Hand-over from the visit to a biscuit and confectionery group. They run their own packing lines, keep their own fitters and pay for every repair. They want a four-axis delta pick-and-place robot to hang over the belts and turn packs as it places them. We expect to build 150 a year.

**The job**
- Working diameter 500 mm, held over at least 90 mm of height. Payload 2 kg. Endless tool rotation.
- 200 picks a minute on the usual 25/305/25 mm path, two shifts a day.
- The mechanism must bear 300 N downward at the tool (2 kg at 15 g) and 7 Nm of twist.
- Repeats to 0.2 mm and 0.5 degrees.

**What it fits**
- Their frame has three pairs of M12 bolts, pointing down through pads 50 mm across. Each pair lies on a line 100 mm from the robot's centre, one bolt 322.5 mm to one side and the other 77.5 mm to the other. The pairs repeat every 120 degrees.
- There is 120 mm of headroom between the pads, and the robot's body must stay inside an 850 mm circle.
- They would like 25 kg with motors, for lifting overhead.
- Tool face ISO 9409-1-31.5-4-M5. The gripper, its air line and its swivel are theirs.
- They supply 230 V cabinets, and want us to use two types of servo from their stores. One is 400 W, 1.27 Nm, 5,000 rpm at most, with a 60 mm flange and a brake. The other is 750 W, 7.2 Nm peak, with an F100 flange and a 19 x 40 mm shaft.

**The hall**
Dry and dusty, up to 40 °C, wiped down daily. Arm drives closed to IP65. No open oil or grease over the product. After a crash or a worn joint, one fitter with hand tools should have it running in 15 minutes.

**Money and means**
Aim for a cost of €6,500 without servos. We are a milling and turning shop: €10,000 for tooling in all, no foundry, no moulding press.

The designer's answer:

**Reaching the rim of the belt zone**

The hardest place is the rim of the 500 mm circle, where one arm does nearly all the work. I set the shoulders 112 mm from the centre and 70 mm under the mounting face, with upper arms of 150, forearms of 435 and each pair of platform balls on a line 40 from its axis. At the bottom of the full-width zone the far wrist is 555 mm from its shoulder, so a 400 mm forearm on this arm (550 together) could not reach it from this height. The arms swing from about 32 degrees above level to 93 below. I allow 34 and 94. That gives the full diameter over 100 mm of height, and a cone of 35 mm below it that narrows to 400.

With 300 N down at the rim, one pair of rods pulls about 325 N on a lever of 147 mm: 48 Nm. A 200 mm upper arm would bring this to about 64 Nm, beyond the 55 Nm peak of a compact size 004 planetary gearbox. So the arm stays at 150.

The ratio follows from the 400 W servo. At 31:1 it gives 1.27 x 31 x 0.94 = 37 Nm continuously, and 5,000 / 31 = 161 rpm, or about 960 degrees a second. For 200 picks a minute with 1 kg I estimate 26 Nm rms, 48 peak and 815 degrees a second. A 16:1 box would give only 19 Nm, and a 50:1 box only 600 degrees a second. The 325 N acts 17.5 mm outside the output face and puts about 0.9 kN on the front output bearing (45 x 58 x 7). Skewed rods, at the rim between two arms, bring that to about 1.5 kN. A bearing of this size takes several kN, so the arm needs no outer support.

The upper arm is milled 6061, flat on the gearbox side and thickening from 11 mm at the hub to 35 at the elbow, which carries a ball on each side. Even with the rods skewed, stress is only about 20 MPa beside the screw circle, so stiffness sets the section.

**One plate to hang from**

A welded frame needs machining after welding, and we have no foundry for a cast one. I cut the base from 20 mm ground 6061 tooling plate, with three lobes. It weighs about 9 kg (170,000 mm² x 20 mm x 2.7 g/cm³). In steel it would weigh 27 kg, more than the whole robot should. Each drive lies under a lobe in a milled bracket that is dowelled to the plate. The gearbox's seat and pilot bore are cut in one set-up, because they set the shoulder axis.

The controller limits each arm's swing, but a wrong zero would shift its limits. So two hardened 8 mm pins, pressed into the bracket's face, stop the arm at 34 degrees above level and at 94 below. The arm meets them on a lever of 41.5 mm: at the gearbox's 55 Nm a pin takes 1.3 kN, or about 330 MPa in bending.

**Closed drives that must stay cool**

The arm drives must be closed to IP65, so each gets a guard. An injection mould would use up the tooling budget for 450 guards a year. I vacuum-form them from clear polycarbonate over one tool, with 2.5 mm walls and 3 degrees of draft, and squeeze them onto 4 mm closed-cell foam. Two screws and a hook hold each guard. The frame's own bolts close the three M12 holes that open into the guards, so they must be fitted with sealant.

A sealed guard traps heat. An aluminium bar and a soft pad lead it from the motor into the plate: about 0.3 K/W, or 13 K at the 40 W of loss that I allow. The plate must then shed 3 x 40 = 120 W. From about 0.25 m² of free surface, at 10 W/m²K, it runs some 48 K over the hall, so at 40 °C the motors reach about 100 °C. That is hot for an encoder: the real losses and more cooling surface have to be worked out.

**Turning the tool from above**

The 750 W servo weighs 2.3 kg, more than the payload, so it can't ride on the platform. It stands upright on a ring in the middle of the plate and drives the tool directly. Its 7.2 Nm covers the 7 Nm asked, and without a gearbox there is no backlash from gears.

The shaft between must swing 37 degrees and lengthen by 176 mm. A ball spline would do it, but it needs grease above open product and costs more. One square tube sliding in another is cheap, but 0.3 mm of play across 15 mm is about 1 degree. I use three stock 15 mm square tubes, hard-anodised, at a pitch of 19. The outer two hang from the upper universal joint and the middle one slides between them in dry acetal bearings. A slider on the middle tube reaches both outer tubes with acetal pads, and O-rings press two of the four pads on with 25 N each. So there is no play up to 2 x 25 N x 19 mm = 0.95 Nm, and about 0.4 degrees of spring beyond. At full swing the joints raise 7 Nm to 7 / cos 37° = 8.8 Nm in the shaft, and the middle tube sees 8,800 / (2 x 13.5² x 1.5) = 16 MPa.

Each universal joint has a stainless cross in four sealed ball bearings, which shoulder screws preload. At 7 Nm each bearing carries 7,000 / 29 = 240 N, and about 300 N at 37 degrees. The two inner yokes lie in one plane, so their speed errors cancel. The tool shaft turns in two preloaded 6902 bearings in the platform.

**Forearms that let go**

Forked ends with needle bearings would guide the rods well, but they need grease and in a crash something bends. I use 12 mm hardened stainless balls in open acetal cups that run dry. Two springs of 1.8 mm wire at each end of a rod pair, on brackets of hard-drawn wire, pull the cups on with about 162 N. The seat ends 15 degrees short of the ball's equator, so even without friction a cup holds 162 / tan 15° = 605 N with the rods square. At the rim, where the rods skew by 35 degrees, it holds 162 x (cos 35° / tan 15° - sin 35°) = 402 N. Springs of 1.6 mm wire, with 126 N, would hold only 313 N there, hardly more than the 310 N in the most loaded rod. Beyond its hold a cup slips off. An M5 bolt through the holder pushes a worn cup out, and a new one clicks in by hand.

The rods are 16 x 14 carbon tubes bonded into aluminium holders. Each weighs 24 g, against 42 g in aluminium.

**Assembly and service**

The ring, guard lugs and heat bars go on the plate first, then the complete drives, the arms, the cables and the guards. Motor, yoke and slide are joined on the bench and go down through the ring as one. Once the robot hangs, the 120 mm above the plate is too little to lift them out, so the drive yoke and its motor can't be changed in place. A way to reach them from below must still be found. The platform is pinned to the lower joint, and the forearms snap on last. Each arm motor's two leads rise through a split frame in its lobe, so no cable moves. A gauge pin in a reamed hole of the bracket gives each arm its zero after a motor change. With the other two arms 30 degrees under level, the controller then turns the arm slowly against both stops, with 10 Nm at most, and won't run if they aren't where the zero puts them.

**Against the brief**

- Working diameter and height: met, 500 over 100 mm, with 90 asked. The slide uses 176 of its 192 mm.
- 300 N at the tool: met, with 48 of 55 Nm at the rim. The most loaded rod sees about 310 N, and its skewed cup holds about 400 N without friction, to be tested.
- 7 Nm and endless rotation: met as a peak, with only 0.2 Nm to spare at the motor, which gives 2.4 Nm continuously.
- 200 picks a minute: missed at full payload. I estimate 200 up to 1 kg and 150 with 2 kg, both to be tested. Question to the buyer: may 2 kg run at 150, or must the arms get stronger, heavier gearboxes, and the cups still harder springs?
- Repeatability, IP65, cup and slide life over two shifts and the 15-minute repair: to be tested. The repair is missed for the drive yoke and its motor until they can be reached from below.
- Motor temperature at 40 °C: open until the cooling is settled, then to be tested.
- Gearbox life: not shown. At 200 picks a minute the 48 Nm peaks pass the 40 Nm rating, so it must be calculated with the maker.
- Body: met, inside a 766 mm circle of the 850 allowed. Headroom: met, 99 of 120 mm.
- Mass: missed, about 28 kg with motors. The plate is the place to save. It must lose 3 of its 9 kg in pockets from below, where no dust settles; the room for them between the seats, and the stiffness and cooling left, have to be worked out.
- Frame bolts (M12 at 322.5 and 77.5 mm, on lines 100 from the centre), tool face (four M5 on 31.5 mm) and both servos (60 mm flange; F100 with a 19 x 40 mm shaft): met.
- No open lubricant: met. Cups and slide run dry, the bearings of the universal joints and the platform are sealed and the gearboxes have lip seals.
- Cost: not costed. Plate stock, formed guards, stock tubes and the gearless tool drive serve it. Quotes are needed before release, also for the forming tool against the €10,000.

Some weak spots stay. On fast moves along the rim I estimate 283 N in a skewed rod. A cup that slips leaves the platform swinging on its slide and can fling the pack, so the springs hold a skewed cup to more than a quarter above the 310 N. Their hard pull wears the cups faster and lets them go later in a crash, and a fitter needs about 240 N at the ball to spread a rod pair, which the repair test must include. A crash straight in line with one rod pair can overload a gearbox before the cups let go. So I supply a complete spare drive with the first robot of each hall, to be fitted with a motor from the buyer's stores and kept ready; its exchange must be timed against the 15 minutes. An arm that meets a stop at full speed can also overload its gearbox, and bend the pin. I still have to calculate that impact, and draw a softer stop if either fails it. At the top rim the turning slide passes the brackets by an estimated 2.4 mm, which the first machine must confirm.

**Before release**

The lighter plate, the better cooling and the way to the drive yoke from below aren't in the model that follows yet. These, the gearbox and stop calculations, the tests, the quotes and the buyer's answer on 2 kg hold up its release.

design.py (build123d, millimetres) builds the pieces and their assembly, and ends with product, the parts list, where each made piece names the folder of its shop programs. Its other words: bodies: what moves as one, the first standing still; joins: how the copies of a body hold; joints: a tree, each at 0 in the pose drawn; stops: copies that meet at the end of a range; loops: pins that close a linkage; couples: gears, screws, belts and cables; springs: their two ends; cables: drawn only; order: each copy with the way it comes from, and how far; show: about six seconds of the product at work; stands: false if it is held, hung or bolted down; mounted: what a wall, door or bench holds; bends: pressed aside as the other moves; yearly: how many are made in a year; spec: the ratings, loads, sizes and flows of such a product; drives: what moves each axis; tools: tool points with their payload; unit: two parts of one bought reducer or screw. Part 1 of 3:

FILE: design.py
"""Four-axis delta pick-and-place robot: 500 mm working diameter, 2 kg payload, endless tool rotation."""
import math

from build123d import *


# Skeleton
ARM_ANGLES = (0, 120, 240)
SHOULDER_RADIUS, SHOULDER_DROP = 112, 70
UPPER_ARM, FOREARM, WRIST_RADIUS, BALL_SPAN = 150, 435, 40, 80
ARM_LIFT = 9
ARM_UP, ARM_DOWN = 34, 94  # ends of the range, for a cylinder of 500 x 100 with a cone of 35 under it
SHAFT_TURN = 65  # plane of the slide tubes
LOWER_CROSS_RISE, FLANGE_DROP = 33, 45

# Threads: pitch and clearance hole
PITCH = {3: 0.5, 4: 0.7, 5: 0.8, 6: 1.0, 8: 1.25, 12: 1.75}
CLEARANCE = {3: 3.4, 4: 4.5, 5: 5.5, 6: 6.6, 8: 9}
COUNTERSINK = 2.24  # ISO 10642: the head's diameter, in threads
LEAD_IN = 0.5

# Base plate; places are those of the first drive, whose arm points to -y
PLATE_T, PLATE_EDGE, PLATE_CORNER = 20, 0.8, 10
LOBE_R, LOBE_ANGLE, LOBE_CENTRE = 58, 26, -305
NOTCH_FLOOR, NOTCH_END = -120, 15
MOUNT_HOLES = [(-322.5, -100), (77.5, -100)]  # M12; the frame's bolts close the three that open into the guards
CENTRE_BORE = 80
FRAME_AT, FRAME_SIZE, FRAME_SCREWS, GROMMET, WINDOW, WINDOW_R = (-145, -83.5), (73, 58, 17), (58, 32), 21, 38, 6
FRAME_SEAT, FRAME_TIE_X, FRAME_TIE_Z, FRAME_TIE_SEAT, FRAME_THREAD = 11.5, 24, 7, -24.5, 11
GROMMET_SLIT = 0.3
FRAME_GASKET_T, FRAME_GASKET_SQUEEZE = 1.5, 0.5  # closed-cell foam, sold with the frame
FRAME_RISE = FRAME_GASKET_T - FRAME_GASKET_SQUEEZE
FRAME_RIB, GROMMET_LAND = (1, 3), 7
EARTH_AT, EARTH_WASHER_T, EARTH_BARREL_R, UNDER_THREAD = (-195, -93), 0.6, 3.4, 10
DOWEL_D, DOWEL_DEPTH, DOWEL_FLOAT = 5, 8.5, 1
HEAD_BORE, HEAD_DEPTH = 10, 5.5

# Adapter ring: its bore and four M6 take a servo flange IEC 60072 F100; four M8 hold it from below
RING_D, RING_H = 135, 15
RING_SPIGOT, RING_SPIGOT_H, RING_PLAY, RING_HEAD_BORE, RING_HEAD_DEPTH = 88, 3, 0.15, 14, 8.5
RING_MOTOR_PCD, RING_MOTOR_TURN, RING_SCREW_PCD = 100, 65, 115
RING_SCREW_TURN = RING_MOTOR_TURN - 45

# Drive bracket: z along the shoulder axis, y up
BRACKET_FACE, BRACKET_R, BRACKET_WALL, BRACKET_EDGE = -25.5, 57.5, 13, 10
BRACKET_H = SHOULDER_DROP - PLATE_T
BRACKET_LONG, BRACKET_SHORT, BRACKET_KNEES, BRACKET_BLENDS = 74.5, 20.5, (34, -24), (20, 40)
BRACKET_FLOOR, BRACKET_SEAT, BRACKET_SEAT_D = 15.5, 11.5, 87
BRACKET_SCREWS = [(side * across, -back) for side in (-1, 1) for across, back in ((35, 7), (50.5, 19.5), (50.5, 64.5))]
BRACKET_DOWELS = [(18, -7.5), (-51, -42)]
BRACKET_THREAD, GEARBOX_THREAD = 12.5, 7.2
# Zeroing: a gauge pin is stuck into this H7 hole behind the arm; raised by hand until its straight top edge touches the pin, the arm stands 31.3 degrees under level
ZERO_HOLE_AT, ZERO_HOLE_D, ZERO_HOLE_DEPTH = (-43, 0), 6, 8
# Arm stops: hardened pins in the bracket's face, which the arm's straight edges meet at both ends of its range
STOP_D, STOP_L, STOP_DEPTH, STOP_R = 8, 28, 12, 49

# Planetary gearbox, flange size 004: z = 0 at the output face
RATIO = 31
OUTPUT_FACE, OUTPUT_D, ISO_PCD, ISO_RECESS = -17.5, 40, 31.5, 20
GEARBOX_PILOT, GEARBOX_PCD, GEARBOX_FLANGE_D, GEARBOX_FLANGE_T = 64, 79, 86, 4
GEARBOX_SEAT = BRACKET_FACE - BRACKET_SEAT - OUTPUT_FACE
GEARBOX_STEPS, ADAPTER_SQUARE = (-4, -40, -62, -94.5), 62
CARRIER_D, OUTPUT_BEARING_D, OUTPUT_BEARING_W, OUTPUT_BEARING_Z = 45, 58, 7, (-19, -38)
HUB_SCREW_AT = (11, -82)

# Arm servo, 60 flange: z = 0 at its face
MOTOR_SQUARE, MOTOR_PILOT, MOTOR_PCD, MOTOR_SHAFT, MOTOR_FLANGE_T = 60, 50, 70, 14, 7
MOTOR_STEPS = (-82, -118, -140)
POWER_PLUG_AT, ENCODER_PLUG_AT, PLUG_X = (6, -43.5), (-8, -129), 39

# Heat bridge: a bar and a soft pad lead each arm servo's heat out of its sealed guard into the plate
BRIDGE_SIZE, BRIDGE_AT, BRIDGE_SCREWS, BRIDGE_SEAT, GAP_PAD_T = (70, 25, 18), (-156, -SHOULDER_RADIUS), 46, 12, 2.5

# Rotation servo, short type with a flange IEC 60072 F100 and a keyed shaft of 19 x 40: z = 0 at its face
SERVO_SQUARE, SERVO_CORNER, SERVO_FLANGE_T, SERVO_POCKET, SERVO_PILOT_H = 90, 4, 8, 17, 3
SERVO_STEPS, SERVO_CAP_D, SERVO_HOOD = (64, 81, 84), (82, 52), (14, 56, 36)
SERVO_SHAFT, SERVO_SHAFT_L, SERVO_ROTOR_D, SERVO_ROTOR_Z = 19, 40, 56, (12, 54)
SERVO_KEY_W, SERVO_KEY_L, SERVO_KEY_AT, SERVO_KEY_FLOOR, SERVO_KEYWAY_TO = 6, 28, -22, 6, 12.3  # DIN 6885
SERVO_PLUG_Y, SERVO_PLUG_Z = 14, 46

# Guard: x from the arm's middle plane, depth from the plate's top
GUARD_HALF, GUARD_ROUND = 55, 49
GUARD_WALL, GUARD_HOLE = 2.5, 6.5
GUARD_DRAFT = 3  # the walls lean in, so that they leave the forming tool
GUARD_TIP, GUARD_DEPTH, GUARD_KNEE, GUARD_SLOPE, GUARD_BLENDS = -359.5, 173, -224, 15.5, (88, 150)
PANEL_RISE, PANEL_BLENDS = 1.5, (50, 80)
PANEL_CORNERS = [(-310, 0), (-306, 210), (-143, 35), (-68, 0)]
GUARD_SCREW_DROP, GUARD_SIDE_SCREW = 34, -115
CUSHION_T, CUSHION_SQUEEZE = 1.5, 0.2
SEAL_T, SEAL_SQUEEZE, SEAL_RADII, TAPE_RADII = 4, 1.3, (51.4, 57.4), (48.5, 56.5)  # closed-cell foam
GUARD_GAP = SEAL_T - SEAL_SQUEEZE
LUG_T, LUG_W, LUG_LEG, LUG_FOOT, LUG_HOLE, LUG_BEND, LUG_SAG, CLINCH_HOLE = 2, 18, 24, 22, 14, 2, 0.2, 8.75
# The outer flank has no screw: a clear cleat inside it slides onto a hook, which holds it up against the seals
CLEAT_AT, CLEAT_L, CLEAT_T, CLEAT_RAMP, HOOK_DROP, HOOK_WEB, HOOK_GAP = -113, 14, 6, 45, 15, 10, 1

# Upper arm
ARM_HUB_R, ARM_TIP_R, ARM_W, ARM_EDGE = 22, 11, 35, 2
ARM_TAPER, ARM_TAPER_END, ARM_TAPER_BLEND = 9.5, 142, 30
SCALLOP, SCALLOP_DEPTH, SCALLOP_BLENDS = (76, 108, 136), 9.5, (50, 40, 20)
ARM_HEAD_BORE = 9.5
ARM_SEAT, ARM_SPIGOT_H = 6, 2.5
ARM_DOWEL_D, ARM_DOWEL_DEPTH, ARM_DOWEL_TURN = 3, 4, 22.5  # an m6 dowel in the gearbox's H7 index hole clocks it
ARM_SLOT_DEPTH, ARM_SLOT_EDGE = 4.5, 0.3

# Ball stud: z = 0 at the face that it seats on
BALL_D, BALL_PLAY, STUD_NECK, STUD_HEX, STUD_HEX_H = 12, 0.05, 6, 13, 5.5
STUD_REACH, STUD_CONE_D, STUD_CONE_END, STUD_NECK_R = (BALL_SPAN - ARM_W) / 2, 11.5, 15.5, 1
# A fitted pilot centres the ball, takes the bending off the M8 thread and gives it length to stretch
STUD_SHANK, STUD_PILOT_D, STUD_PILOT_L, STUD_RELIEF_D, STUD_RELIEF_W, STUD_RELIEF_R = 17, 9, 4, 6.4, 2.5, 0.8
STUD_RELIEF_RAMP = (8 - STUD_RELIEF_D) / 2 - STUD_RELIEF_W

# Forearm: the holder's origin is the ball's centre, x toward the other rod
TUBE_D = 16
TUBE_WALL, GLUE_GAP = 1, 0.25  # the gap is across both sides
HEAD_R, HOLDER_D, HOLDER_BARREL, HOLDER_L, HOLDER_END_D = 10.5, 25, (36, 52), 80, 19.5
HOLDER_FACE, SCOOP_START, SCOOP_R = 0, 19, 15
HOLDER_CORE_D, HOLDER_CORE_END = 12, 40
CUP_D, CUP_DEPTH, CUP_CORNER, CUP_HOLE = 15, 7.2, 4, 3.5
# The seat ends this many degrees short of the ball's equator and flares from there: the springs keep a cup seated in the rated moves, and in a crash it lets go
CUP_FLARE = 15
CUP_BEAD, CUP_BEAD_Z, CUP_GROOVE_D, CUP_GROOVE_Z = 0.3, (-3.1, -1.6, -1.3, -1), 15.8, (-3, -1)  # the cup clicks in with 35 N
CUP_SLIT, CUP_SLIT_FLOOR = 1.5, -6.3  # four fingers, which give under a thumb and let go for the ejector bolt
BAIL_AT, BAIL_WIRE, BAIL_BACK, BAIL_HALF, BAIL_BEND, BAIL_SLANT, BAIL_TAIL = 45, 2.5, 12, 14.5, 3, 30, 3
BAIL_GROOVE = 3
HOOK_AT = (17, 10)
SPRING_D = 11.5
SPRING_WIRE, SPRING_COILS, SPRING_FREE = 1.8, 13, 37  # half loops; 56 N as fitted, and 25 N more from being wound close
SPRING_FITTED = BALL_SPAN - 2 * (HOOK_AT[0] + BAIL_BEND) + BAIL_WIRE + SPRING_WIRE

# Universal joints: the origin is the middle of the cross
FORK_GAP, EAR_R, EAR_CORNER, THROAT, THROAT_R, FORK_BASE, FORK_SHOULDER = 24, 9, 8, 18, 3, 4, 6
PIN_D, PIN_HEX, PIN_HEAD, YOKE_BEARING_D, YOKE_BEARING_W, YOKE_FLANGE_D, YOKE_FLANGE_T = 6, 7, 3, 13, 5, 15, 1.1  # sealed flanged ball bearings F686
EAR_T = YOKE_BEARING_W - YOKE_FLANGE_T  # each bearing ends flush with the inside of its ear
FORK_W = FORK_GAP + 2 * EAR_T
PIN_L, PIN_PILOT, PIN_RELIEF_D, PIN_RELIEF_W, PIN_PLAY = 14, 2.5, 3.9, 1.5, 0.01
# The pins draw the inner rings in against the cross, which is narrower than the fork: that preloads each pair of bearings, and leaves no play
YOKE_PRELOAD, CROSS_H, CROSS_LAND = 0.1, 10, 8
CROSS_W = FORK_GAP - YOKE_PRELOAD
CLAMP_SIZE, CLAMP_FLOOR, CLAMP_H, CLAMP_CORNER, CLAMP_GAP = (42, 30), 12, 18, 3, 1  # the floor hangs the cross low enough for the slide to clear the brackets
CLAMP_SCREW_X, CLAMP_SEAT, CLAMP_HEAD_BORE = 14.5, 8, 9
CONNECTOR_T, TONGUE_W, TONGUE_H, YOKE_SPIGOT, YOKE_PIN_AT, YOKE_PIN_D = 9, 8, 3, 20, 10, 4
# The tube yoke's ears twist its bridge to and fro, so the bridge is thick and the spigot has a rounded root. The middle tube stops on that radius,
# the pin draws it just clear, and the glue's bead fills the rest
TUBE_YOKE_BASE, SPIGOT_ROOT_R, TUBE_RISE = 8, 2, 1.5
TUBE_END = THROAT + TUBE_YOKE_BASE + TUBE_RISE

# Telescopic slide: depths from the plate's top
SLIDE_TUBE, SLIDE_WALL, SLIDE_CORNER, SLIDE_PITCH = 15, 1.5, 1.5, 19
SLIDE_BORE = SLIDE_TUBE - 2 * SLIDE_WALL
SLIDER_DROP, GUIDE_DROP = 114, 337
LINER_W, LINER_L, LINER_PLAY, LINER_RIB, LINER_RIB_H = 19, 20, 0.3, 2, 2.5
GUIDE_SIZE, GUIDE_BOSS, GUIDE_SLOT = (54, 27, 5), (28, 7), 24.5
SLIDER_SIZE = (57, 22, 6)
SLIDER_BOLT_Y = 5.5
# Both outer tubes lie on solid pads in the slider clamp; from the sprung clamp opposite, O-rings press a second pair on with 25 N each: the slide has no play to 0.95 Nm,
# and takes up the stock tubes' tolerance and its own wear. Under more torque one sprung pad seats after PAD_TRAVEL, 0.4 degrees, and springs back
PAD_SIDE, PAD_PEG_D, PAD_PEG_H, PAD_TRAVEL, PAD_CORD, PAD_SQUEEZE, PAD_POCKET_D = 7, 8, 3.5, 0.25, 2.5, 0.45, 14.5
BUFFER_D, BUFFER_H, BUFFER_STUD = 15, 20, 8
END_PLUG_L, END_PLUG_GAP, SPIGOT_R, LINER_FLOAT = 20, 0.2, 1, 0.1

# Platform and tool flange: z = 0 in the plane of the balls
PLATFORM_T, PLATFORM_REACH, PLATFORM_BLEND, PLATFORM_EDGE = 15, 48, 10, 1
PLATFORM_HUB_D, PLATFORM_HUB_END = (41, 34), -24
PLATFORM_WINDOW, PLATFORM_WINDOW_AT = (23, 9), 26.5
BEARING_BORE, BEARING_D, BEARING_W, BEARING_TOP, BEARING_GAP, LIP_D = 15, 28, 7, 6.5, 12, 25  # 6902
BEARING_BOTTOM = BEARING_TOP - 2 * BEARING_W - BEARING_GAP
BEARING_PRELOAD = 0.08  # the inner spacer is so much shorter, faced to suit the two bearings' end play
BEARING_CAP_D, BEARING_CAP_T, BEARING_CAP_PCD, BEARING_CAP_ROOM, BEARING_CAP_THREAD = 44, 2.5, 36, 0.3, 8.5  # it clamps the outer rings to the lip
# The M6 clamps the tool flange with 6.5 kN, so that friction carries 8 Nm; the key clocks it, and alone would bear 7 Nm at 36 MPa
COLLAR_D, STUB_D, STUB_THREAD, FLANGE_CAP_D, FLANGE_CAP_T = 18.5, 14, 16.5, 19.5, 5
KEY_W, KEY_L, KEY_FLOOR, KEYWAY_TO, NECK_D, NECK_BOSS = 5, 14, 4, 9.3, 23, 1  # DIN 6885
FLANGE_H, FLANGE_RECESS, FLANGE_EDGE, FLANGE_THREAD, FLANGE_PIN_DEPTH = 16, 11, 1.5, 8, 6  # ISO 9409-1-31.5-4-M5: 6 of the recess stay free over the cap
STUB_END = FLANGE_RECESS - FLANGE_DROP + LEAD_IN
KEY_AT = (BEARING_BOTTOM + FLANGE_RECESS - FLANGE_DROP) / 2

FIT = 0.03  # comes off the close-fitting spigots
PIN_PRESS, BEARING_PRESS = 0.02, 0.01
UP, DOWN = (Align.CENTER, Align.CENTER, Align.MIN), (Align.CENTER, Align.CENTER, Align.MAX)
SIDES = (-1, 1)


def sin(degrees):
    return math.sin(math.radians(degrees))


def cos(degrees):
    return math.cos(math.radians(degrees))


def tan(degrees):
    return math.tan(math.radians(degrees))


def swung(point, degrees):
    return point[0] * cos(degrees) - point[1] * sin(degrees), point[0] * sin(degrees) + point[1] * cos(degrees)


def thrice(points):
    return [swung(p, angle) for angle in ARM_ANGLES for p in points]


def circle_of(pcd, count, start=0):
    return [swung((pcd / 2, 0), start + 360 * k / count) for k in range(count)]


def grid_of(centre, width, height):
    return [(centre[0] + a * width / 2, centre[1] + b * height / 2) for a in SIDES for b in SIDES]


def under_plate(points):
    """Places on the bracket's top face, as the plate has them."""
    return [(BRACKET_FACE + along, across - SHOULDER_RADIUS) for across, along in points]


ELBOW_RADIUS = SHOULDER_RADIUS + UPPER_ARM * cos(ARM_LIFT)
WRIST = Vector(0, -WRIST_RADIUS, FLANGE_DROP)
ELBOW = Vector(0, -ELBOW_RADIUS, WRIST.Z + math.sqrt(FOREARM ** 2 - (ELBOW_RADIUS - WRIST_RADIUS) ** 2))
PLATE_TOP = ELBOW.Z - UPPER_ARM * sin(ARM_LIFT) + SHOULDER_DROP
UPPER_CROSS_Z, LOWER_CROSS_Z = PLATE_TOP + RING_H - SERVO_SHAFT_L - CLAMP_FLOOR - THROAT, WRIST.Z + LOWER_CROSS_RISE
OUTER_TOP, MIDDLE_TOP = UPPER_CROSS_Z - THROAT - CONNECTOR_T, PLATE_TOP - SLIDER_DROP + SLIDER_SIZE[1] / 2
OUTER_L = OUTER_TOP - (PLATE_TOP - GUIDE_DROP - GUIDE_SIZE[1] / 2)
MIDDLE_L = MIDDLE_TOP - (LOWER_CROSS_Z + TUBE_END)
SLIDE_STROKE = GUIDE_DROP - LINER_L - SLIDER_DROP - SLIDER_SIZE[1] / 2
SLIDE_OVERRUN = MIDDLE_L + TUBE_RISE - SLIDER_SIZE[1] / 2 + SLIDER_DROP - GUIDE_DROP - LINER_L  # above the working volume; the buffer takes all but its first 1
CLAMP_Z = THROAT + CLAMP_FLOOR + CLAMP_H / 2
STOP_SWING = math.degrees(math.asin((ARM_HUB_R + STOP_D / 2) / STOP_R) - math.asin((ARM_HUB_R - ARM_TIP_R) / UPPER_ARM))  # from the arm's middle line to a pin that touches its edge
ARM_STOPS = [swung((-STOP_R, 0), turn) for turn in (-ARM_UP - STOP_SWING, ARM_DOWN + STOP_SWING)]
GUARD_INSET = GUARD_WALL / cos(GUARD_DRAFT)
LUG_PLACES = [((GUARD_TIP + GUARD_INSET + LUG_SAG, -SHOULDER_RADIUS), 180), ((GUARD_SIDE_SCREW, GUARD_HALF - GUARD_INSET - SHOULDER_RADIUS), 90)]
LUG_SCREWS = [(x - LUG_HOLE * cos(a), y - LUG_HOLE * sin(a)) for (x, y), a in LUG_PLACES]
HOOK_PLACE = (CLEAT_AT, GUARD_INSET - GUARD_HALF - SHOULDER_RADIUS)
HOOK_SCREW = (CLEAT_AT, HOOK_PLACE[1] + HOOK_WEB + LUG_HOLE)
BRIDGE_HOLES = [(side * BRIDGE_SCREWS / 2, 0) for side in SIDES]
GUARD_SCREW_Z = PLATE_T - GUARD_SCREW_DROP
GUARD_SCREWS = [Plane((x + (GUARD_INSET + GUARD_SCREW_Z * tan(GUARD_DRAFT)) * cos(a), y + (GUARD_INSET + GUARD_SCREW_Z * tan(GUARD_DRAFT)) * sin(a), GUARD_SCREW_Z),
                      z_dir=(cos(a) * cos(GUARD_DRAFT), sin(a) * cos(GUARD_DRAFT), -sin(GUARD_DRAFT))) for (x, y), a in LUG_PLACES]


# Sketches and features that many pieces share

def outline(corners, radii=None, plane=Plane.XY):
    """A polygon; radii rounds the corners of those numbers."""
    with BuildSketch() as shape:
        Polygon(*corners, align=None)
        for k, radius in (radii or {}).items():
            fillet(shape.vertices().sort_by_distance((*corners[k], 0))[0], radius)
    face = shape.sketch.face()
    return plane * (face if face.normal_at().Z > 0 else -face)


def half_section(corners, radii=None):
    """Radius and height of a round piece."""
    return outline(corners, radii, Plane.XZ)


def ring_section(bore, outside, low, high, edge=0.0):
    a, b = bore / 2, outside / 2
    if not edge:
        return half_section([(a, low), (b, low), (b, high), (a, high)])
    return half_section([(a, low + edge), (a + edge, low), (b - edge, low), (b, low + edge), (b, high - edge), (b - edge, high), (a + edge, high), (a, high - edge)])


def sink(diameter, depth):
    Cylinder(diameter / 2, depth, align=DOWN, mode=Mode.SUBTRACT)


def lead_in(diameter, size=LEAD_IN):
    Cone(diameter / 2 - size, diameter / 2 + size, 2 * size, align=DOWN, mode=Mode.SUBTRACT)


def tap_drill_depth(thread, depth):
    return depth + 2 * PITCH[thread]


def tapped(thread, depth):
    sink(thread, depth)
    sink(thread - PITCH[thread], tap_drill_depth(thread, depth))


def countersunk(thread, depth):
    sink(CLEARANCE[thread], depth)
    Cone(thread / 2, COUNTERSINK * thread / 2, (COUNTERSINK - 1) * thread / 2, align=DOWN, mode=Mode.SUBTRACT)


def stud_holes(*middles):
    """M8 through a beam of the arm's width, with an H7 seat for the pilot on both sides."""
    with Locations(*[middle * Rot(turn, 0, 0) * Pos(0, 0, ARM_W / 2) for middle in middles for turn in (0, 180)]):
        sink(8, ARM_W / 2)
        sink(STUD_PILOT_D, STUD_PILOT_L + LEAD_IN)
        lead_in(STUD_PILOT_D)


def key_outline(width, length, plane):
    with BuildSketch(plane) as shape:
        SlotOverall(length, width)
    return shape.sketch


def facing(z_dir, *origins):
    return Locations(*[Plane(origin, z_dir=z_dir).location for origin in origins])


def at_height(points, z):
    return [(x, y, z) for x, y in points]


# Base

def plate_outline():
    heel = swung((NOTCH_END, NOTCH_FLOOR), -120)
    edge = -SHOULDER_RADIUS - LOBE_R
    tip = (heel[0] - (heel[1] - edge) / tan(LOBE_ANGLE), edge)
    corners = thrice([tip, (BRACKET_FACE, edge), (BRACKET_FACE, NOTCH_FLOOR), (NOTCH_END, NOTCH_FLOOR)])
    return outline(corners, {k: PLATE_CORNER if k % 4 else LOBE_R for k in range(len(corners))})


def window_outline(angle):
    with BuildSketch() as window:
        with Locations(swung(FRAME_AT, angle)):
            RectangleRounded(WINDOW, WINDOW, WINDOW_R, rotation=angle)
    return window.sketch


PLATE_UNDER_THREADS = thrice(LUG_SCREWS + [HOOK_SCREW] + [(BRIDGE_AT[0] + x, BRIDGE_AT[1]) for x, _ in BRIDGE_HOLES]) + [swung(EARTH_AT, ARM_ANGLES[1])]


def make_base_plate():
    with BuildPart() as plate:
        extrude(plate_outline(), -PLATE_T)
        for angle in ARM_ANGLES:
            extrude(window_outline(angle), -PLATE_T, mode=Mode.SUBTRACT)
        chamfer(plate.edges().filter_by(Plane.XY), PLATE_EDGE)
        sink(CENTRE_BORE, PLATE_T)
        sink(RING_SPIGOT, RING_SPIGOT_H + LEAD_IN)
        lead_in(RING_SPIGOT)
        with Locations(*thrice(MOUNT_HOLES)):
            sink(12, PLATE_T)
        with facing((0, 0, -1), *at_height(circle_of(RING_SCREW_PCD, 4, RING_SCREW_TURN), -PLATE_T)):
            sink(CLEARANCE[8], PLATE_T)
            sink(RING_HEAD_BORE, RING_HEAD_DEPTH)
        with Locations(*thrice(under_plate(BRACKET_SCREWS))):
            sink(CLEARANCE[5], PLATE_T)
            sink(HEAD_BORE, HEAD_DEPTH)
        with Locations(*thrice(grid_of(FRAME_AT, *FRAME_SCREWS))):
            tapped(5, FRAME_THREAD)
        with facing((0, 0, -1), (0, 0, -PLATE_T)):
            lead_in(CENTRE_BORE)
        with facing((0, 0, -1), *at_height(thrice(under_plate(BRACKET_DOWELS)), -PLATE_T)):
            sink(DOWEL_D - PIN_PRESS, DOWEL_DEPTH)
            lead_in(DOWEL_D, 0.3)
        with facing((0, 0, -1), *at_height(PLATE_UNDER_THREADS, -PLATE_T)):
            tapped(5, UNDER_THREAD)
    return plate.part


def make_adapter_ring():
    bore, rim, spigot, c = CENTRE_BORE / 2, RING_D / 2, (RING_SPIGOT - RING_PLAY) / 2, LEAD_IN
    with BuildPart() as ring:
        revolve(half_section([(bore, -RING_SPIGOT_H), (spigot - c, -RING_SPIGOT_H), (spigot, c - RING_SPIGOT_H), (spigot, 0), (rim - c, 0), (rim, c),
                              (rim, RING_H - c), (rim - c, RING_H), (bore + c, RING_H), (bore, RING_H - c)]))
        with Locations(*at_height(circle_of(RING_MOTOR_PCD, 4, RING_MOTOR_TURN), RING_H)):
            sink(6, RING_H)
        with Locations(*at_height(circle_of(RING_SCREW_PCD, 4, RING_SCREW_TURN), RING_H)):
            sink(8, RING_H)
    return ring.part


def trough(radius, top):
    with BuildSketch() as shape:
        with BuildLine():
            Polyline((radius, 0), (radius, top), (-radius, top), (-radius, 0))
            CenterArc((0, 0), radius, 180, 180)
        make_face()
    return shape.sketch


def bracket_side(gap=0.0):
    """What stays of the bracket, seen from the side: along the axis, and up."""
    shift, over = gap * tan(22), 2 * BRACKET_R
    return outline([(over, over), (-BRACKET_LONG - gap, over), (-BRACKET_LONG - gap, BRACKET_KNEES[0] - shift), (-BRACKET_SHORT - gap, BRACKET_KNEES[1] - shift),
                    (-BRACKET_SHORT - gap, -over), (over, -over)], {2: BRACKET_BLENDS[0] + gap, 3: BRACKET_BLENDS[1] - gap})


def dowel_slot():
    """The second dowel only clocks the bracket: its slot points at the first."""
    (x0, z0), (x1, z1) = BRACKET_DOWELS
    with BuildSketch(Plane((x1, BRACKET_H, z1), x_dir=(x0 - x1, 0, z0 - z1), z_dir=(0, 1, 0))) as slot:
        SlotCenterToCenter(DOWEL_FLOAT, DOWEL_D + FIT)
    return slot.sketch


def make_drive_bracket():
    with BuildPart() as bracket:
        extrude(trough(BRACKET_R, BRACKET_H), BRACKET_LONG, dir=(0, 0, -1))
        fillet(bracket.edges().group_by(Axis.Z)[-1].sort_by(Axis.Y)[:-1], BRACKET_EDGE)
        extrude(Plane((0, 0, 0), x_dir=(0, 0, 1), z_dir=(-1, 0, 0)) * bracket_side(), RING_D, both=True, mode=Mode.INTERSECT)
        extrude(Plane.XY.offset(-BRACKET_FLOOR) * trough(BRACKET_R - BRACKET_WALL, BRACKET_R), BRACKET_LONG, dir=(0, 0, -1), mode=Mode.SUBTRACT)
        with Locations((0, 0, -BRACKET_SEAT)):
            sink(BRACKET_SEAT_D, BRACKET_FLOOR)
        sink(GEARBOX_PILOT, BRACKET_FLOOR)
        lead_in(GEARBOX_PILOT)
        with facing((0, 0, -1), (0, 0, -BRACKET_SEAT)):
            lead_in(GEARBOX_PILOT)
        with facing((0, 0, -1), *at_height(circle_of(GEARBOX_PCD, 8, 22.5), -BRACKET_SEAT)):
            tapped(4, GEARBOX_THREAD)
        with facing((0, 1, 0), *[(x, BRACKET_H, z) for x, z in BRACKET_SCREWS]):
            tapped(5, BRACKET_THREAD)
        with facing((0, 1, 0), (BRACKET_DOWELS[0][0], BRACKET_H, BRACKET_DOWELS[0][1])):
            sink(DOWEL_D, DOWEL_DEPTH)
            lead_in(DOWEL_D, 0.3)
        extrude(dowel_slot(), DOWEL_DEPTH, dir=(0, -1, 0), mode=Mode.SUBTRACT)
        with Locations(ZERO_HOLE_AT):
            sink(ZERO_HOLE_D, ZERO_HOLE_DEPTH)
            lead_in(ZERO_HOLE_D, 0.3)
        with Locations(*ARM_STOPS):
            sink(STOP_D - PIN_PRESS, STOP_DEPTH + LEAD_IN)
    return bracket.part


def make_heat_bridge():
    with BuildPart() as bridge:
        Box(*BRIDGE_SIZE, align=UP)
        with Locations(*at_height(BRIDGE_HOLES, BRIDGE_SIZE[2])):
            sink(CLEARANCE[5], BRIDGE_SIZE[2])
            sink(HEAD_BORE, BRIDGE_SIZE[2] - BRIDGE_SEAT)
    return bridge.part


# Guard: z = 0 at the plate's underside, y = 0 over the motor's axis

def guard_form(wall, start=0.0, rim=0.0):
    """The guard's closed form, less a wall, from x = start to the tip and from z = rim down."""
    top, floor = PLATE_T, PLATE_T - GUARD_DEPTH
    side = Plane((0, -GUARD_HALF, 0), x_dir=(1, 0, 0), z_dir=(0, -cos(GUARD_DRAFT), -sin(GUARD_DRAFT)))
    knee = GUARD_KNEE - wall * tan(GUARD_SLOPE / 2)
    profile = [(start, top), (GUARD_TIP + wall - top * tan(GUARD_DRAFT), top), (GUARD_TIP + wall - (floor + wall) * tan(GUARD_DRAFT), floor + wall),
               (knee, floor + wall), (start, floor + wall + (start - knee) * tan(GUARD_SLOPE))]
    panel = outline([(x, top - depth) for x, depth in PANEL_CORNERS], dict(enumerate(PANEL_BLENDS, 1)))
    with BuildPart() as form:
        extrude(outline(profile, {2: GUARD_BLENDS[0] - wall, 3: GUARD_BLENDS[1] - wall}, side.offset(-wall)), -GUARD_HALF - 5)
        flank = form.faces().sort_by(Axis.Y)[0]
        fillet([e for e in flank.edges() if e.center().X < start - 1 and e.center().Z < 0], GUARD_ROUND - wall)
        foot = panel.outer_wire().offset_2d(3 * PANEL_RISE - wall * tan(22.5), kind=Kind.INTERSECTION)
        extrude(side.offset(-2 * PANEL_RISE - wall) * Face(foot), 3 * PANEL_RISE, dir=side.z_dir, taper=45)
        split(bisect_by=Plane.XZ, keep=Keep.TOP)
        split(bisect_by=Plane.XY.offset(rim), keep=Keep.BOTTOM)
        mirror(about=Plane.XZ)
    return form.part


GUARD_HOLES = [Pos(0, SHOULDER_RADIUS, 0) * screw.location for screw in GUARD_SCREWS]


def make_guard():
    outside, inside = guard_form(0), guard_form(GUARD_WALL)
    with BuildPart() as guard:
        add(outside)
        add(inside, mode=Mode.SUBTRACT)
        split(bisect_by=Plane.XY.offset(-GUARD_GAP), keep=Keep.BOTTOM)
        extrude(Plane((BRACKET_FACE, 0, -BRACKET_H), x_dir=(1, 0, 0), z_dir=(0, -1, 0)) * bracket_side(GUARD_GAP), RING_D, both=True, mode=Mode.SUBTRACT)
        with Locations(*GUARD_HOLES):
            Cylinder(GUARD_HOLE / 2, 4 * GUARD_WALL, mode=Mode.SUBTRACT)
    return guard.part


SEAL_LEG = BRACKET_FACE - BRACKET_LONG - SEAL_T - LOBE_CENTRE


def make_guard_seal():
    with BuildPart() as seal:
        extrude(trough(SEAL_RADII[1], SEAL_LEG), SEAL_T, dir=(0, 0, 1))
        extrude(trough(SEAL_RADII[0], SEAL_LEG), SEAL_T, dir=(0, 0, 1), mode=Mode.SUBTRACT)
    return seal.part


def make_end_seal():
    """Foam tape as it lies on the bracket's slanted edge."""
    across = Plane((0, 0, 0), x_dir=(0, 0, 1), z_dir=(-1, 0, 0))
    with BuildPart() as tape:
        extrude(trough(TAPE_RADII[1], BRACKET_H), BRACKET_LONG + 2 * SEAL_T, dir=(0, 0, -1))
        extrude(trough(TAPE_RADII[0], BRACKET_R), BRACKET_LONG + 2 * SEAL_T, dir=(0, 0, -1), mode=Mode.SUBTRACT)
        extrude(across * bracket_side(SEAL_T), RING_D, both=True, mode=Mode.INTERSECT)
        extrude(across * bracket_side(), RING_D, both=True, mode=Mode.SUBTRACT)
    return tape.part


def make_guard_lug():
    """Bent angle: its foot lies under the plate, its leg against the guard, which is toward +x."""
    lean, inset = tan(GUARD_DRAFT), LUG_T / cos(GUARD_DRAFT)
    tip = Vector(-LUG_LEG * sin(GUARD_DRAFT), -LUG_LEG * cos(GUARD_DRAFT))
    heel = tip + Vector(-cos(GUARD_DRAFT), sin(GUARD_DRAFT)) * LUG_T
    with BuildPart() as lug:
        extrude(outline([(-LUG_FOOT, 0), (0, 0), (tip.X, tip.Y), (heel.X, heel.Y), (-inset - LUG_T * lean, -LUG_T), (-LUG_FOOT, -LUG_T)],
                        {1: LUG_BEND + LUG_T, 4: LUG_BEND}, Plane.XZ), LUG_W / 2, both=True)
        with Locations((-LUG_HOLE, 0, 0)):
            sink(CLEARANCE[5], LUG_T)
        with Locations(LUG_NUT):
            Cylinder(CLINCH_HOLE / 2, 3 * LUG_T, mode=Mode.SUBTRACT)
    return lug.part


LUG_NUT = Plane((GUARD_SCREW_Z * tan(GUARD_DRAFT) + GUARD_WALL * sin(GUARD_DRAFT) * tan(GUARD_DRAFT), 0, GUARD_SCREW_Z + GUARD_WALL * sin(GUARD_DRAFT)),
                z_dir=(-cos(GUARD_DRAFT), 0, sin(GUARD_DRAFT))).location * Pos(0, 0, LUG_T)


def on_wall(inward, down):
    """A place in the section of the guard's leaning wall, from where its inner face meets the plate."""
    return swung((-inward, -down), -GUARD_DRAFT)


def make_guard_hook():
    """Bent Z: its foot lies under the plate, its ledge points at the guard, which is toward +x."""
    web, back = HOOK_WEB / cos(GUARD_DRAFT), (HOOK_WEB + LUG_T) / cos(GUARD_DRAFT) + LUG_T * tan(GUARD_DRAFT)
    toe, under = -HOOK_WEB - LUG_FOOT, HOOK_DROP + LUG_T
    corners = [(toe, 0), (-web, 0), on_wall(HOOK_WEB, HOOK_DROP), on_wall(HOOK_GAP, HOOK_DROP), on_wall(HOOK_GAP, under), on_wall(HOOK_WEB + LUG_T, under), (-back, -LUG_T), (toe, -LUG_T)]
    with BuildPart() as hook:
        extrude(outline(corners, {1: LUG_BEND + LUG_T, 2: LUG_BEND, 5: LUG_BEND + LUG_T, 6: LUG_BEND}, Plane.XZ), CLEAT_L / 2, both=True)
        with Locations((-HOOK_WEB - LUG_HOLE, 0, 0)):
            sink(CLEARANCE[5], LUG_T)
    return hook.part


def make_guard_cleat():
    """Square bar along y; its ramp leads it onto the hook."""
    end, half = CLEAT_L / 2, CLEAT_T / 2
    run = half * tan(CLEAT_RAMP)
    with BuildPart() as cleat:
        extrude(outline([(-end, -half), (end - 2 * run, -half), (end, half), (-end, half)], plane=Plane.YZ), half, both=True)
    return cleat.part


# Arms

def arm_outline():
    """Hub at the origin, elbow toward -x, the scallop underneath."""
    lean = math.degrees(math.asin((ARM_HUB_R - ARM_TIP_R) / UPPER_ARM))
    hub, tip = (-ARM_HUB_R * sin(lean), ARM_HUB_R * cos(lean)), (-UPPER_ARM - ARM_TIP_R * sin(lean), ARM_TIP_R * cos(lean))
    belly = [(-s, s * tan(lean) - ARM_HUB_R / cos(lean) + rise) for s, rise in zip(SCALLOP, (0, SCALLOP_DEPTH, 0))]
    with BuildSketch() as shape:
        with BuildLine():
            Line(hub, tip)
            ThreePointArc(tip, (-UPPER_ARM - ARM_TIP_R, 0), (tip[0], -tip[1]))
            Polyline((tip[0], -tip[1]), *belly[::-1], (hub[0], -hub[1]))
            ThreePointArc((hub[0], -hub[1]), (ARM_HUB_R, 0), hub)
        make_face()
        for corner, radius in zip(belly, SCALLOP_BLENDS):
            fillet(shape.vertices().sort_by_distance((*corner, 0))[0], radius)
    return shape.sketch


def arm_plan():
    """The arm from above: flat toward the gearbox, thickening to the elbow."""
    near, far = ARM_HUB_R + 5, -UPPER_ARM - ARM_TIP_R - 5
    return outline([(near, -ARM_W), (near, ARM_W - (ARM_TAPER_END + near) * tan(ARM_TAPER)), (-ARM_TAPER_END, ARM_W), (far, ARM_W), (far, -ARM_W)], {2: ARM_TAPER_BLEND})


ARM_DOWEL_AT = swung((ISO_PCD / 2, 0), ARM_DOWEL_TURN)


def arm_slot():
    """The spigot centres the arm and the dowel only clocks it: its slot points at the spigot."""
    with BuildSketch() as slot:
        with Locations(ARM_DOWEL_AT):
            SlotCenterToCenter(DOWEL_FLOAT, ARM_DOWEL_D + FIT, rotation=ARM_DOWEL_TURN)
    return slot.sketch


def make_upper_arm():
    spigot = (ISO_RECESS - FIT) / 2
    with BuildPart() as arm:
        extrude(arm_outline(), ARM_W + 1, dir=(0, 0, 1))
        extrude(Plane.XZ * arm_plan(), 2 * ARM_HUB_R, both=True, mode=Mode.INTERSECT)
        walls = [f for f in arm.faces() if abs(f.normal_at().Z) < 0.01]
        fillet([e for f in walls for e in f.edges() if abs(e.tangent_at(0.5).Z) < 0.9], ARM_EDGE)
        revolve(half_section([(0, 0), (spigot, 0), (spigot, LEAD_IN - ARM_SPIGOT_H), (spigot - LEAD_IN, -ARM_SPIGOT_H), (0, -ARM_SPIGOT_H)]))
        with Locations(*at_height(circle_of(ISO_PCD, 8), ARM_W)):
            sink(CLEARANCE[5], ARM_W)
            sink(ARM_HEAD_BORE, ARM_W - ARM_SEAT)
        extrude(arm_slot(), ARM_SLOT_DEPTH, mode=Mode.SUBTRACT)
        chamfer(arm.edges(Select.LAST).group_by(Axis.Z)[0], ARM_SLOT_EDGE)
        stud_holes(Pos(-UPPER_ARM, 0, ARM_W / 2))
    return arm.part


def stud_section():
    ball, neck, corner = (BALL_D - BALL_PLAY) / 2, STUD_NECK / 2, STUD_HEX / 2 / cos(30)
    root, pilot, relief = STUD_REACH - math.sqrt(ball ** 2 - neck ** 2), (STUD_PILOT_D - FIT) / 2, STUD_RELIEF_D / 2
    with BuildSketch(Plane.XZ) as shape:
        with BuildLine():
            Polyline((0, STUD_REACH + ball), (0, -STUD_SHANK), (3, -STUD_SHANK), (4, 1 - STUD_SHANK), (4, -STUD_PILOT_L - STUD_RELIEF_W), (relief, STUD_RELIEF_RAMP - STUD_PILOT_L),
                     (relief, -STUD_PILOT_L), (pilot - 0.3, -STUD_PILOT_L), (pilot, 0.3 - STUD_PILOT_L), (pilot, 0), (corner, 0),
                     (corner, STUD_HEX_H - (corner - STUD_CONE_D / 2) * tan(30)), (STUD_CONE_D / 2, STUD_HEX_H), (neck, STUD_CONE_END), (neck, root))
            ThreePointArc((neck, root), (ball, STUD_REACH), (0, STUD_REACH + ball))
        make_face()
        fillet(shape.vertices().sort_by_distance((neck, root, 0))[0], STUD_NECK_R)
        fillet(shape.vertices().sort_by_distance((pilot, 0, 0))[0], LEAD_IN)
        fillet([v for v in shape.vertices() if abs(v.X - relief) < 0.01 and v.Y < 0], STUD_RELIEF_R)
    return shape.sketch


def make_ball_stud():
    with BuildPart() as stud:
        revolve(stud_section())
        with BuildSketch():
            RegularPolygon(STUD_HEX / 2, 6, major_radius=False)
        extrude(amount=2 * STUD_REACH, both=True, mode=Mode.INTERSECT)
    return stud.part


def holder_section():
    bore, core = (TUBE_D + GLUE_GAP) / 2, HOLDER_CORE_D / 2
    with BuildSketch(Plane.XZ) as shape:
        with BuildLine():
            Polyline((HEAD_R, 0), (HOLDER_D / 2, -HOLDER_BARREL[0]), (HOLDER_D / 2, -HOLDER_BARREL[1]), (HOLDER_END_D / 2, -HOLDER_L), (bore + LEAD_IN, -HOLDER_L),
                     (bore, LEAD_IN - HOLDER_L), (bore, -HOLDER_BARREL[1]), (core, -HOLDER_BARREL[1]), (core, -HOLDER_CORE_END), (0, -HOLDER_CORE_END), (0, HEAD_R))
            CenterArc((0, 0), HEAD_R, 0, 90)
        make_face()
    return shape.sketch


def make_cup_holder():
    with BuildPart() as holder:
        revolve(holder_section())
        far = HOLDER_FACE + 2 * SCOOP_R
        extrude(outline([(HOLDER_FACE, far), (HOLDER_FACE, -SCOOP_START - SCOOP_R), (far, -SCOOP_START - SCOOP_R), (far, far)], {1: SCOOP_R}, Plane.XZ),
                HOLDER_D, both=True, mode=Mode.SUBTRACT)
        revolve(outline([(HOLDER_FACE, 0), (HOLDER_FACE, CUP_D / 2 + 0.3), (HOLDER_FACE - 0.3, CUP_D / 2), (-CUP_DEPTH, CUP_D / 2), (-CUP_DEPTH, 0)], {3: CUP_CORNER}),
                Axis.X, mode=Mode.SUBTRACT)
        with facing((1, 0, 0), (CUP_GROOVE_Z[1], 0, 0)):
            sink(CUP_GROOVE_D, CUP_GROOVE_Z[1] - CUP_GROOVE_Z[0])
        with facing((1, 0, 0), (0, 0, 0)):
            sink(5, HOLDER_D)  # M5 for the bolt that pushes a worn cup out
        with BuildSketch(Plane.XZ):
            with Locations((BAIL_WIRE / 2 - BAIL_BACK - BAIL_GROOVE, -BAIL_AT)):
                SlotCenterToCenter(BAIL_GROOVE, BAIL_GROOVE)
        extrude(amount=HOLDER_D, both=True, mode=Mode.SUBTRACT)
    return holder.part


def make_ball_cup():
    rim, crest = (CUP_D - FIT) / 2, CUP_D / 2 + CUP_BEAD
    seat_end = swung((BALL_D / 2, 0), -CUP_FLARE)
    mouth = seat_end[0] + (HOLDER_FACE - seat_end[1]) * tan(CUP_FLARE)
    with BuildPart() as cup:
        revolve(half_section([(CUP_HOLE / 2, -CUP_DEPTH), (rim, -CUP_DEPTH), *zip((rim, crest, crest, rim), CUP_BEAD_Z), (rim, HOLDER_FACE), (mouth, HOLDER_FACE),
                              seat_end, (CUP_HOLE / 2, seat_end[1])], {1: CUP_CORNER}))
        Sphere(BALL_D / 2, mode=Mode.SUBTRACT)
        with Locations((0, 0, CUP_SLIT_FLOOR)):
            for turn in (0, 90):
                Box(2 * CUP_D, CUP_SLIT, CUP_D, rotation=(0, 0, turn), align=UP, mode=Mode.SUBTRACT)
    return cup.part


def bail_moves():
    """The wire from one hook's tail to the other's: each straight, and the bend after it."""
    touch = (HOOK_AT[0] + BAIL_BEND * sin(BAIL_SLANT), HOOK_AT[1] + BAIL_BEND * cos(BAIL_SLANT))
    slant, eased = (BAIL_HALF - touch[1]) / sin(BAIL_SLANT), BAIL_BEND * tan(BAIL_SLANT / 2)
    leg = touch[0] - slant * cos(BAIL_SLANT) + BAIL_BACK - BAIL_BEND - eased
    straights = [BAIL_TAIL, slant - eased, leg]
    bends = [180 - BAIL_SLANT, BAIL_SLANT, 90]
    return list(zip(straights + [2 * (BAIL_HALF - BAIL_BEND)] + straights[::-1], bends + bends[::-1] + [0]))


BAIL_START = (HOOK_AT[0] - BAIL_TAIL, HOOK_AT[1] - BAIL_BEND, 0)


def make_spring_bracket():
    with BuildPart() as bail:
        with BuildLine() as path:
            spot, heading = Vector(BAIL_START), Vector(1, 0, 0)
            for straight, bend in bail_moves():
                spot = Line(spot, spot + heading * straight) @ 1
                if bend:
                    spot = JernArc(spot, heading, BAIL_BEND, bend) @ 1
                    heading = heading.rotate(Axis.Z, bend)
        with BuildSketch(Plane(BAIL_START, z_dir=(1, 0, 0))):
            Circle(BAIL_WIRE / 2)
        sweep(path=path.wire())
    return bail.part


def make_spring():
    with BuildPart() as spring:
        revolve(ring_section(SPRING_D - 2 * SPRING_WIRE, SPRING_D, 0, SPRING_FITTED))
    return spring.part


# Telescopic shaft

def ear_outline(base):
    """A fork seen along its pins."""
    return outline([(-EAR_R, -EAR_R), (EAR_R, -EAR_R), (EAR_R, THROAT + base), (-EAR_R, THROAT + base)], {0: EAR_CORNER, 1: EAR_CORNER})


def throat_outline():
    return outline([(-FORK_GAP / 2, -2 * EAR_R), (FORK_GAP / 2, -2 * EAR_R), (FORK_GAP / 2, THROAT), (-FORK_GAP / 2, THROAT)], {2: THROAT_R, 3: THROAT_R})


def fork(base):
    """Two ears on the x axis, joined above the throat."""
    with BuildPart() as yoke:
        extrude(Plane.YZ * ear_outline(base), FORK_W / 2, both=True)
        extrude(Plane.XZ * throat_outline(), FORK_W, both=True, mode=Mode.SUBTRACT)
        with Locations(*[Rot(0, side * 90, 0) * Pos(0, 0, FORK_W / 2) for side in SIDES]):
            sink(YOKE_BEARING_D - BEARING_PRESS, FORK_W / 2)
            lead_in(YOKE_BEARING_D, 0.3)
    return yoke.part


def clamp_outline():
    with BuildSketch() as shape:
        RectangleRounded(*CLAMP_SIZE, CLAMP_CORNER)
    return shape.sketch


def drive_keyway():
    """Open at the top; its round end lies 1 under the key's."""
    low = THROAT + CLAMP_FLOOR + SERVO_SHAFT_L + SERVO_KEY_AT - SERVO_KEY_L / 2 - 1
    return key_outline(SERVO_KEY_W, SERVO_KEY_L, Plane((0, 0, low + SERVO_KEY_L / 2), x_dir=(0, 0, 1), z_dir=(0, -1, 0)))


def make_drive_yoke():
    ears = fork(CLAMP_FLOOR)
    with BuildPart() as yoke:
        add(ears)
        extrude(Plane.XY.offset(THROAT) * clamp_outline(), CLAMP_FLOOR + CLAMP_H)
        with Locations((0, 0, THROAT + CLAMP_FLOOR + CLAMP_H)):
            sink(SERVO_SHAFT, CLAMP_H)
            lead_in(SERVO_SHAFT)
            with Locations((0, CLAMP_SIZE[1] / 2 - CLAMP_GAP / 2, 0)):
                Box(CLAMP_SIZE[0], CLAMP_SIZE[1], CLAMP_H, align=DOWN, mode=Mode.SUBTRACT)
        extrude(drive_keyway(), SERVO_KEYWAY_TO, mode=Mode.SUBTRACT)
        with facing((0, 1, 0), *[(side * CLAMP_SCREW_X, 0, CLAMP_Z) for side in SIDES]):
            sink(5, CLAMP_SIZE[1])
    return yoke.part


CAP_H = CLAMP_H - 0.4


def cap_outline():
    with BuildSketch() as shape:
        add(clamp_outline())
        Circle(SERVO_SHAFT / 2, mode=Mode.SUBTRACT)
        split(bisect_by=Plane.XZ.offset(-CLAMP_GAP / 2), keep=Keep.BOTTOM)
    return shape.sketch


def make_clamp_cap():
    with BuildPart() as cap:
        extrude(cap_outline(), CAP_H / 2, both=True)
        with facing((0, 1, 0), *[(side * CLAMP_SCREW_X, CLAMP_SIZE[1] / 2, 0) for side in SIDES]):
            sink(CLEARANCE[5], CLAMP_SIZE[1])
            sink(CLAMP_HEAD_BORE, CLAMP_SIZE[1] / 2 - CLAMP_SEAT)
    return cap.part


def cross_outline():
    with BuildSketch() as shape:
        Rectangle(CROSS_W, CROSS_W)
        chamfer(shape.vertices(), (CROSS_W - CROSS_LAND) / 2)
    return shape.sketch


CROSS_EDGE = (CROSS_H - CROSS_LAND) / 2
CROSS_FACES = [Rot(0, 0, angle) * Rot(0, 90, 0) * Pos(0, 0, CROSS_W / 2) for angle in (0, 180, 90, 270)]


def make_cross():
    """Its four lands touch only the inner rings; the chamfers round them lead it in between the bearings."""
    with BuildPart() as cross:
        extrude(cross_outline(), CROSS_H / 2, both=True)
        chamfer(cross.edges().filter_by(Plane.XY), CROSS_EDGE)
        with Locations(*CROSS_FACES):
            sink(5, CROSS_W / 2)
            sink(PIN_D, PIN_PILOT + LEAD_IN)
            lead_in(PIN_D, 0.3)
    return cross.part


PIN_SHANK = YOKE_BEARING_W + PIN_PILOT


def make_cross_pin():
    """Shoulder screw M5: z = 0 under its head."""
    shank, relief, corner = (PIN_D - PIN_PLAY) / 2, PIN_RELIEF_D / 2, PIN_HEX / 2 / cos(30)
    with BuildPart() as pin:
        revolve(half_section([(0, -PIN_L), (2.5 - LEAD_IN, -PIN_L), (2.5, LEAD_IN - PIN_L), (2.5, -PIN_SHANK - PIN_RELIEF_W), (relief, -PIN_SHANK - PIN_RELIEF_W), (relief, -PIN_SHANK),
                              (shank - 0.3, -PIN_SHANK), (shank, 0.3 - PIN_SHANK), (shank, 0), (corner, 0), (corner, PIN_HEAD - LEAD_IN), (corner - LEAD_IN, PIN_HEAD), (0, PIN_HEAD)]))
        with BuildSketch():
            RegularPolygon(PIN_HEX / 2, 6, major_radius=False)
        extrude(amount=PIN_L, both=True, mode=Mode.INTERSECT)
    return pin.part


def spigot_outline(width=SLIDE_BORE - GLUE_GAP):
    with BuildSketch() as shape:
        RectangleRounded(width, SLIDE_BORE - GLUE_GAP, SPIGOT_R)
    return shape.sketch


def tongue_outline():
    return spigot_outline(TONGUE_W - FIT)


def connector_outline():
    with BuildSketch() as shape:
        RectangleRounded(2 * EAR_R, 2 * SLIDE_PITCH + SLIDE_TUBE, SLIDE_CORNER)
        Rectangle(FORK_W, 2 * EAR_R)
        fillet([v for v in shape.vertices() if abs(abs(v.X) - EAR_R) < 0.01 and abs(abs(v.Y) - EAR_R) < 0.01], THROAT_R)
    return shape.sketch

def make_top_connector():
    """Drawn ears down like the other yokes; it is fitted the other way up."""
    ears, seats = fork(CONNECTOR_T), [(0, side * SLIDE_PITCH) for side in SIDES]
    with BuildPart() as connector:
        add(ears)
        extrude(Plane.XY.offset(THROAT) * connector_outline(), CONNECTOR_T)
        for seat in seats:
            extrude(Pos(*seat, THROAT + CONNECTOR_T) * tongue_outline(), TONGUE_H)
        with facing((0, 0, -1), *at_height(seats, THROAT)):
            sink(CLEARANCE[5], 2 * CONNECTOR_T)
            sink(HEAD_BORE, HEAD_DEPTH)
        with Locations((0, 0, THROAT + CONNECTOR_T)):
            sink(4, CONNECTOR_T)  # M4 for the buffer
    return connector.part


def make_tube_yoke():
    ears = fork(TUBE_YOKE_BASE)
    with BuildPart() as yoke:
        add(ears)
        fillet(yoke.edges().filter_by(Axis.Y).group_by(Axis.Z)[-1], FORK_SHOULDER)
        extrude(Plane.XY.offset(THROAT + TUBE_YOKE_BASE) * spigot_outline(), TUBE_RISE + YOKE_SPIGOT)
        fillet(yoke.faces().filter_by(Plane.XY).sort_by(Axis.Z)[-2].inner_wires().edges(), SPIGOT_ROOT_R)
        chamfer(yoke.edges().group_by(Axis.Z)[-1], LEAD_IN)
        with Locations((0, 0, TUBE_END + YOKE_PIN_AT)):
            Cylinder((YOKE_PIN_D - PIN_PRESS) / 2, SLIDE_TUBE, rotation=(0, 90, 0), mode=Mode.SUBTRACT)
    return yoke.part


def slide_tube(length, holes):
    """Square tube that hangs from z = 0; holes: depth and diameter."""
    with BuildPart() as tube:
        with BuildSketch():
            RectangleRounded(SLIDE_TUBE, SLIDE_TUBE, SLIDE_CORNER)
            Rectangle(SLIDE_BORE, SLIDE_BORE, mode=Mode.SUBTRACT)
        extrude(amount=-length)
        for depth, diameter in holes:
            with Locations((0, 0, -depth)):
                Cylinder(diameter / 2, SLIDE_TUBE, rotation=(90, 0, 0), mode=Mode.SUBTRACT)
    return tube.part


CLAMP_PLUG_HOLES = [GUIDE_SIZE[1] / 2]
SLIDER_PLUG_HOLES = [SLIDER_SIZE[1] / 2 + side * SLIDER_BOLT_Y for side in SIDES]
OUTER_HOLES = [(OUTER_L - GUIDE_SIZE[1] / 2, CLEARANCE[5])]
MIDDLE_HOLES = [(depth, CLEARANCE[5]) for depth in SLIDER_PLUG_HOLES] + [(MIDDLE_L - YOKE_PIN_AT, YOKE_PIN_D)]


def make_outer_tube():
    return slide_tube(OUTER_L, OUTER_HOLES)


def make_middle_tube():
    return slide_tube(MIDDLE_L, MIDDLE_HOLES)


def cross_plug(length, holes):
    """Keeps a bolt from crushing the tube."""
    with BuildPart() as plug:
        extrude(spigot_outline(), -length)
        with Locations(*[(0, 0, -depth) for depth in holes]):
            Cylinder(CLEARANCE[5] / 2, SLIDE_TUBE, rotation=(90, 0, 0), mode=Mode.SUBTRACT)
    return plug.part


def make_clamp_plug():
    return cross_plug(GUIDE_SIZE[1], CLAMP_PLUG_HOLES)


def make_slider_plug():
    return cross_plug(SLIDER_SIZE[1], SLIDER_PLUG_HOLES)


def make_end_plug():
    """The screw draws the slot's floor against the connector's tongue, so that the glue bears no preload; the tongue takes the torque."""
    with BuildPart() as plug:
        extrude(spigot_outline(), -END_PLUG_L)
        Box(SLIDE_TUBE, TONGUE_W, TONGUE_H - END_PLUG_GAP, align=DOWN, mode=Mode.SUBTRACT)
        sink(5, END_PLUG_L)
    return plug.part


def make_slide_bearing():
    with BuildPart() as liner:
        Box(LINER_W, LINER_W, LINER_L, align=UP)
        Box(LINER_W, LINER_W + 2 * LINER_RIB, LINER_RIB_H, align=UP)
        Box(SLIDE_TUBE + LINER_PLAY, SLIDE_TUBE + LINER_PLAY, LINER_L, align=UP, mode=Mode.SUBTRACT)
    return liner.part


PAD_T = (LINER_W - SLIDE_TUBE) / 2
LINER_RECESS = PAD_T + LINER_FLOAT / 2
RECESS_W, GUIDE_SLOT_W = LINER_W + LINER_FLOAT, 2 * LINER_RIB_H + LINER_FLOAT
SPRUNG_RECESS, PAD_POCKET_FLOOR = PAD_T + PAD_TRAVEL, PAD_T + PAD_CORD - PAD_SQUEEZE
PAD_PEGS, SLIDER_BOLTS = [(side * SLIDE_PITCH, 0) for side in SIDES], [(0, side * SLIDER_BOLT_Y) for side in SIDES]


def make_slider_pad():
    """Half of a square bearing: z = 0 on the tube, and the peg stands in the clamp."""
    peg, tip = (PAD_PEG_D - FIT) / 2, PAD_T + PAD_PEG_H
    with BuildPart() as pad:
        with Locations((0, 0, PAD_T)):
            Box(LINER_W, SLIDER_SIZE[1], PAD_T + PAD_SIDE, align=DOWN)
        Box(SLIDE_TUBE + LINER_PLAY, SLIDER_SIZE[1], PAD_SIDE, align=DOWN, mode=Mode.SUBTRACT)
        revolve(half_section([(0, PAD_T), (peg, PAD_T), (peg, tip - LEAD_IN), (peg - LEAD_IN, tip), (0, tip)]))
    return pad.part


def make_guide_clamp():
    with BuildPart() as plate:
        Box(*GUIDE_SIZE, align=UP)
        Box(GUIDE_BOSS[0], GUIDE_SIZE[1], GUIDE_BOSS[1], align=UP)
        Box(RECESS_W, GUIDE_SIZE[1], LINER_RECESS, align=UP, mode=Mode.SUBTRACT)
        with BuildSketch():
            SlotOverall(GUIDE_SLOT, GUIDE_SLOT_W)
            with GridLocations(2 * SLIDE_PITCH, 0, 2, 1):
                Circle(CLEARANCE[5] / 2)
        extrude(amount=GUIDE_BOSS[1], mode=Mode.SUBTRACT)
    return plate.part


def pad_clamp(recess):
    """Plate on the middle tube, with a recess of this depth for a pad over each outer tube."""
    with BuildPart() as plate:
        Box(*SLIDER_SIZE, align=UP)
        with Locations(*PAD_PEGS):
            Box(RECESS_W, SLIDER_SIZE[1], recess, align=UP, mode=Mode.SUBTRACT)
            Hole(PAD_PEG_D / 2)
        with Locations(*SLIDER_BOLTS):
            Hole(CLEARANCE[5] / 2)
    return plate.part


def make_slider_clamp():
    return pad_clamp(PAD_T)


def make_sprung_clamp():
    blank = pad_clamp(SPRUNG_RECESS)
    with BuildPart() as plate:
        add(blank)
        with facing((0, 0, -1), *at_height(PAD_PEGS, 0)):
            sink(PAD_POCKET_D, PAD_POCKET_FLOOR)
    return plate.part


# Platform

def platform_outline():
    half = ARM_W / 2
    corners = thrice([(-half, -PLATFORM_REACH), (half, -PLATFORM_REACH), (half, -half * tan(30))])
    return outline(corners, {k: PLATFORM_BLEND for k in (2, 5, 8)})


def platform_window(angle):
    with BuildSketch() as window:
        with Locations(swung((0, -PLATFORM_WINDOW_AT), angle)):
            SlotOverall(*PLATFORM_WINDOW, rotation=angle)
    return window.sketch
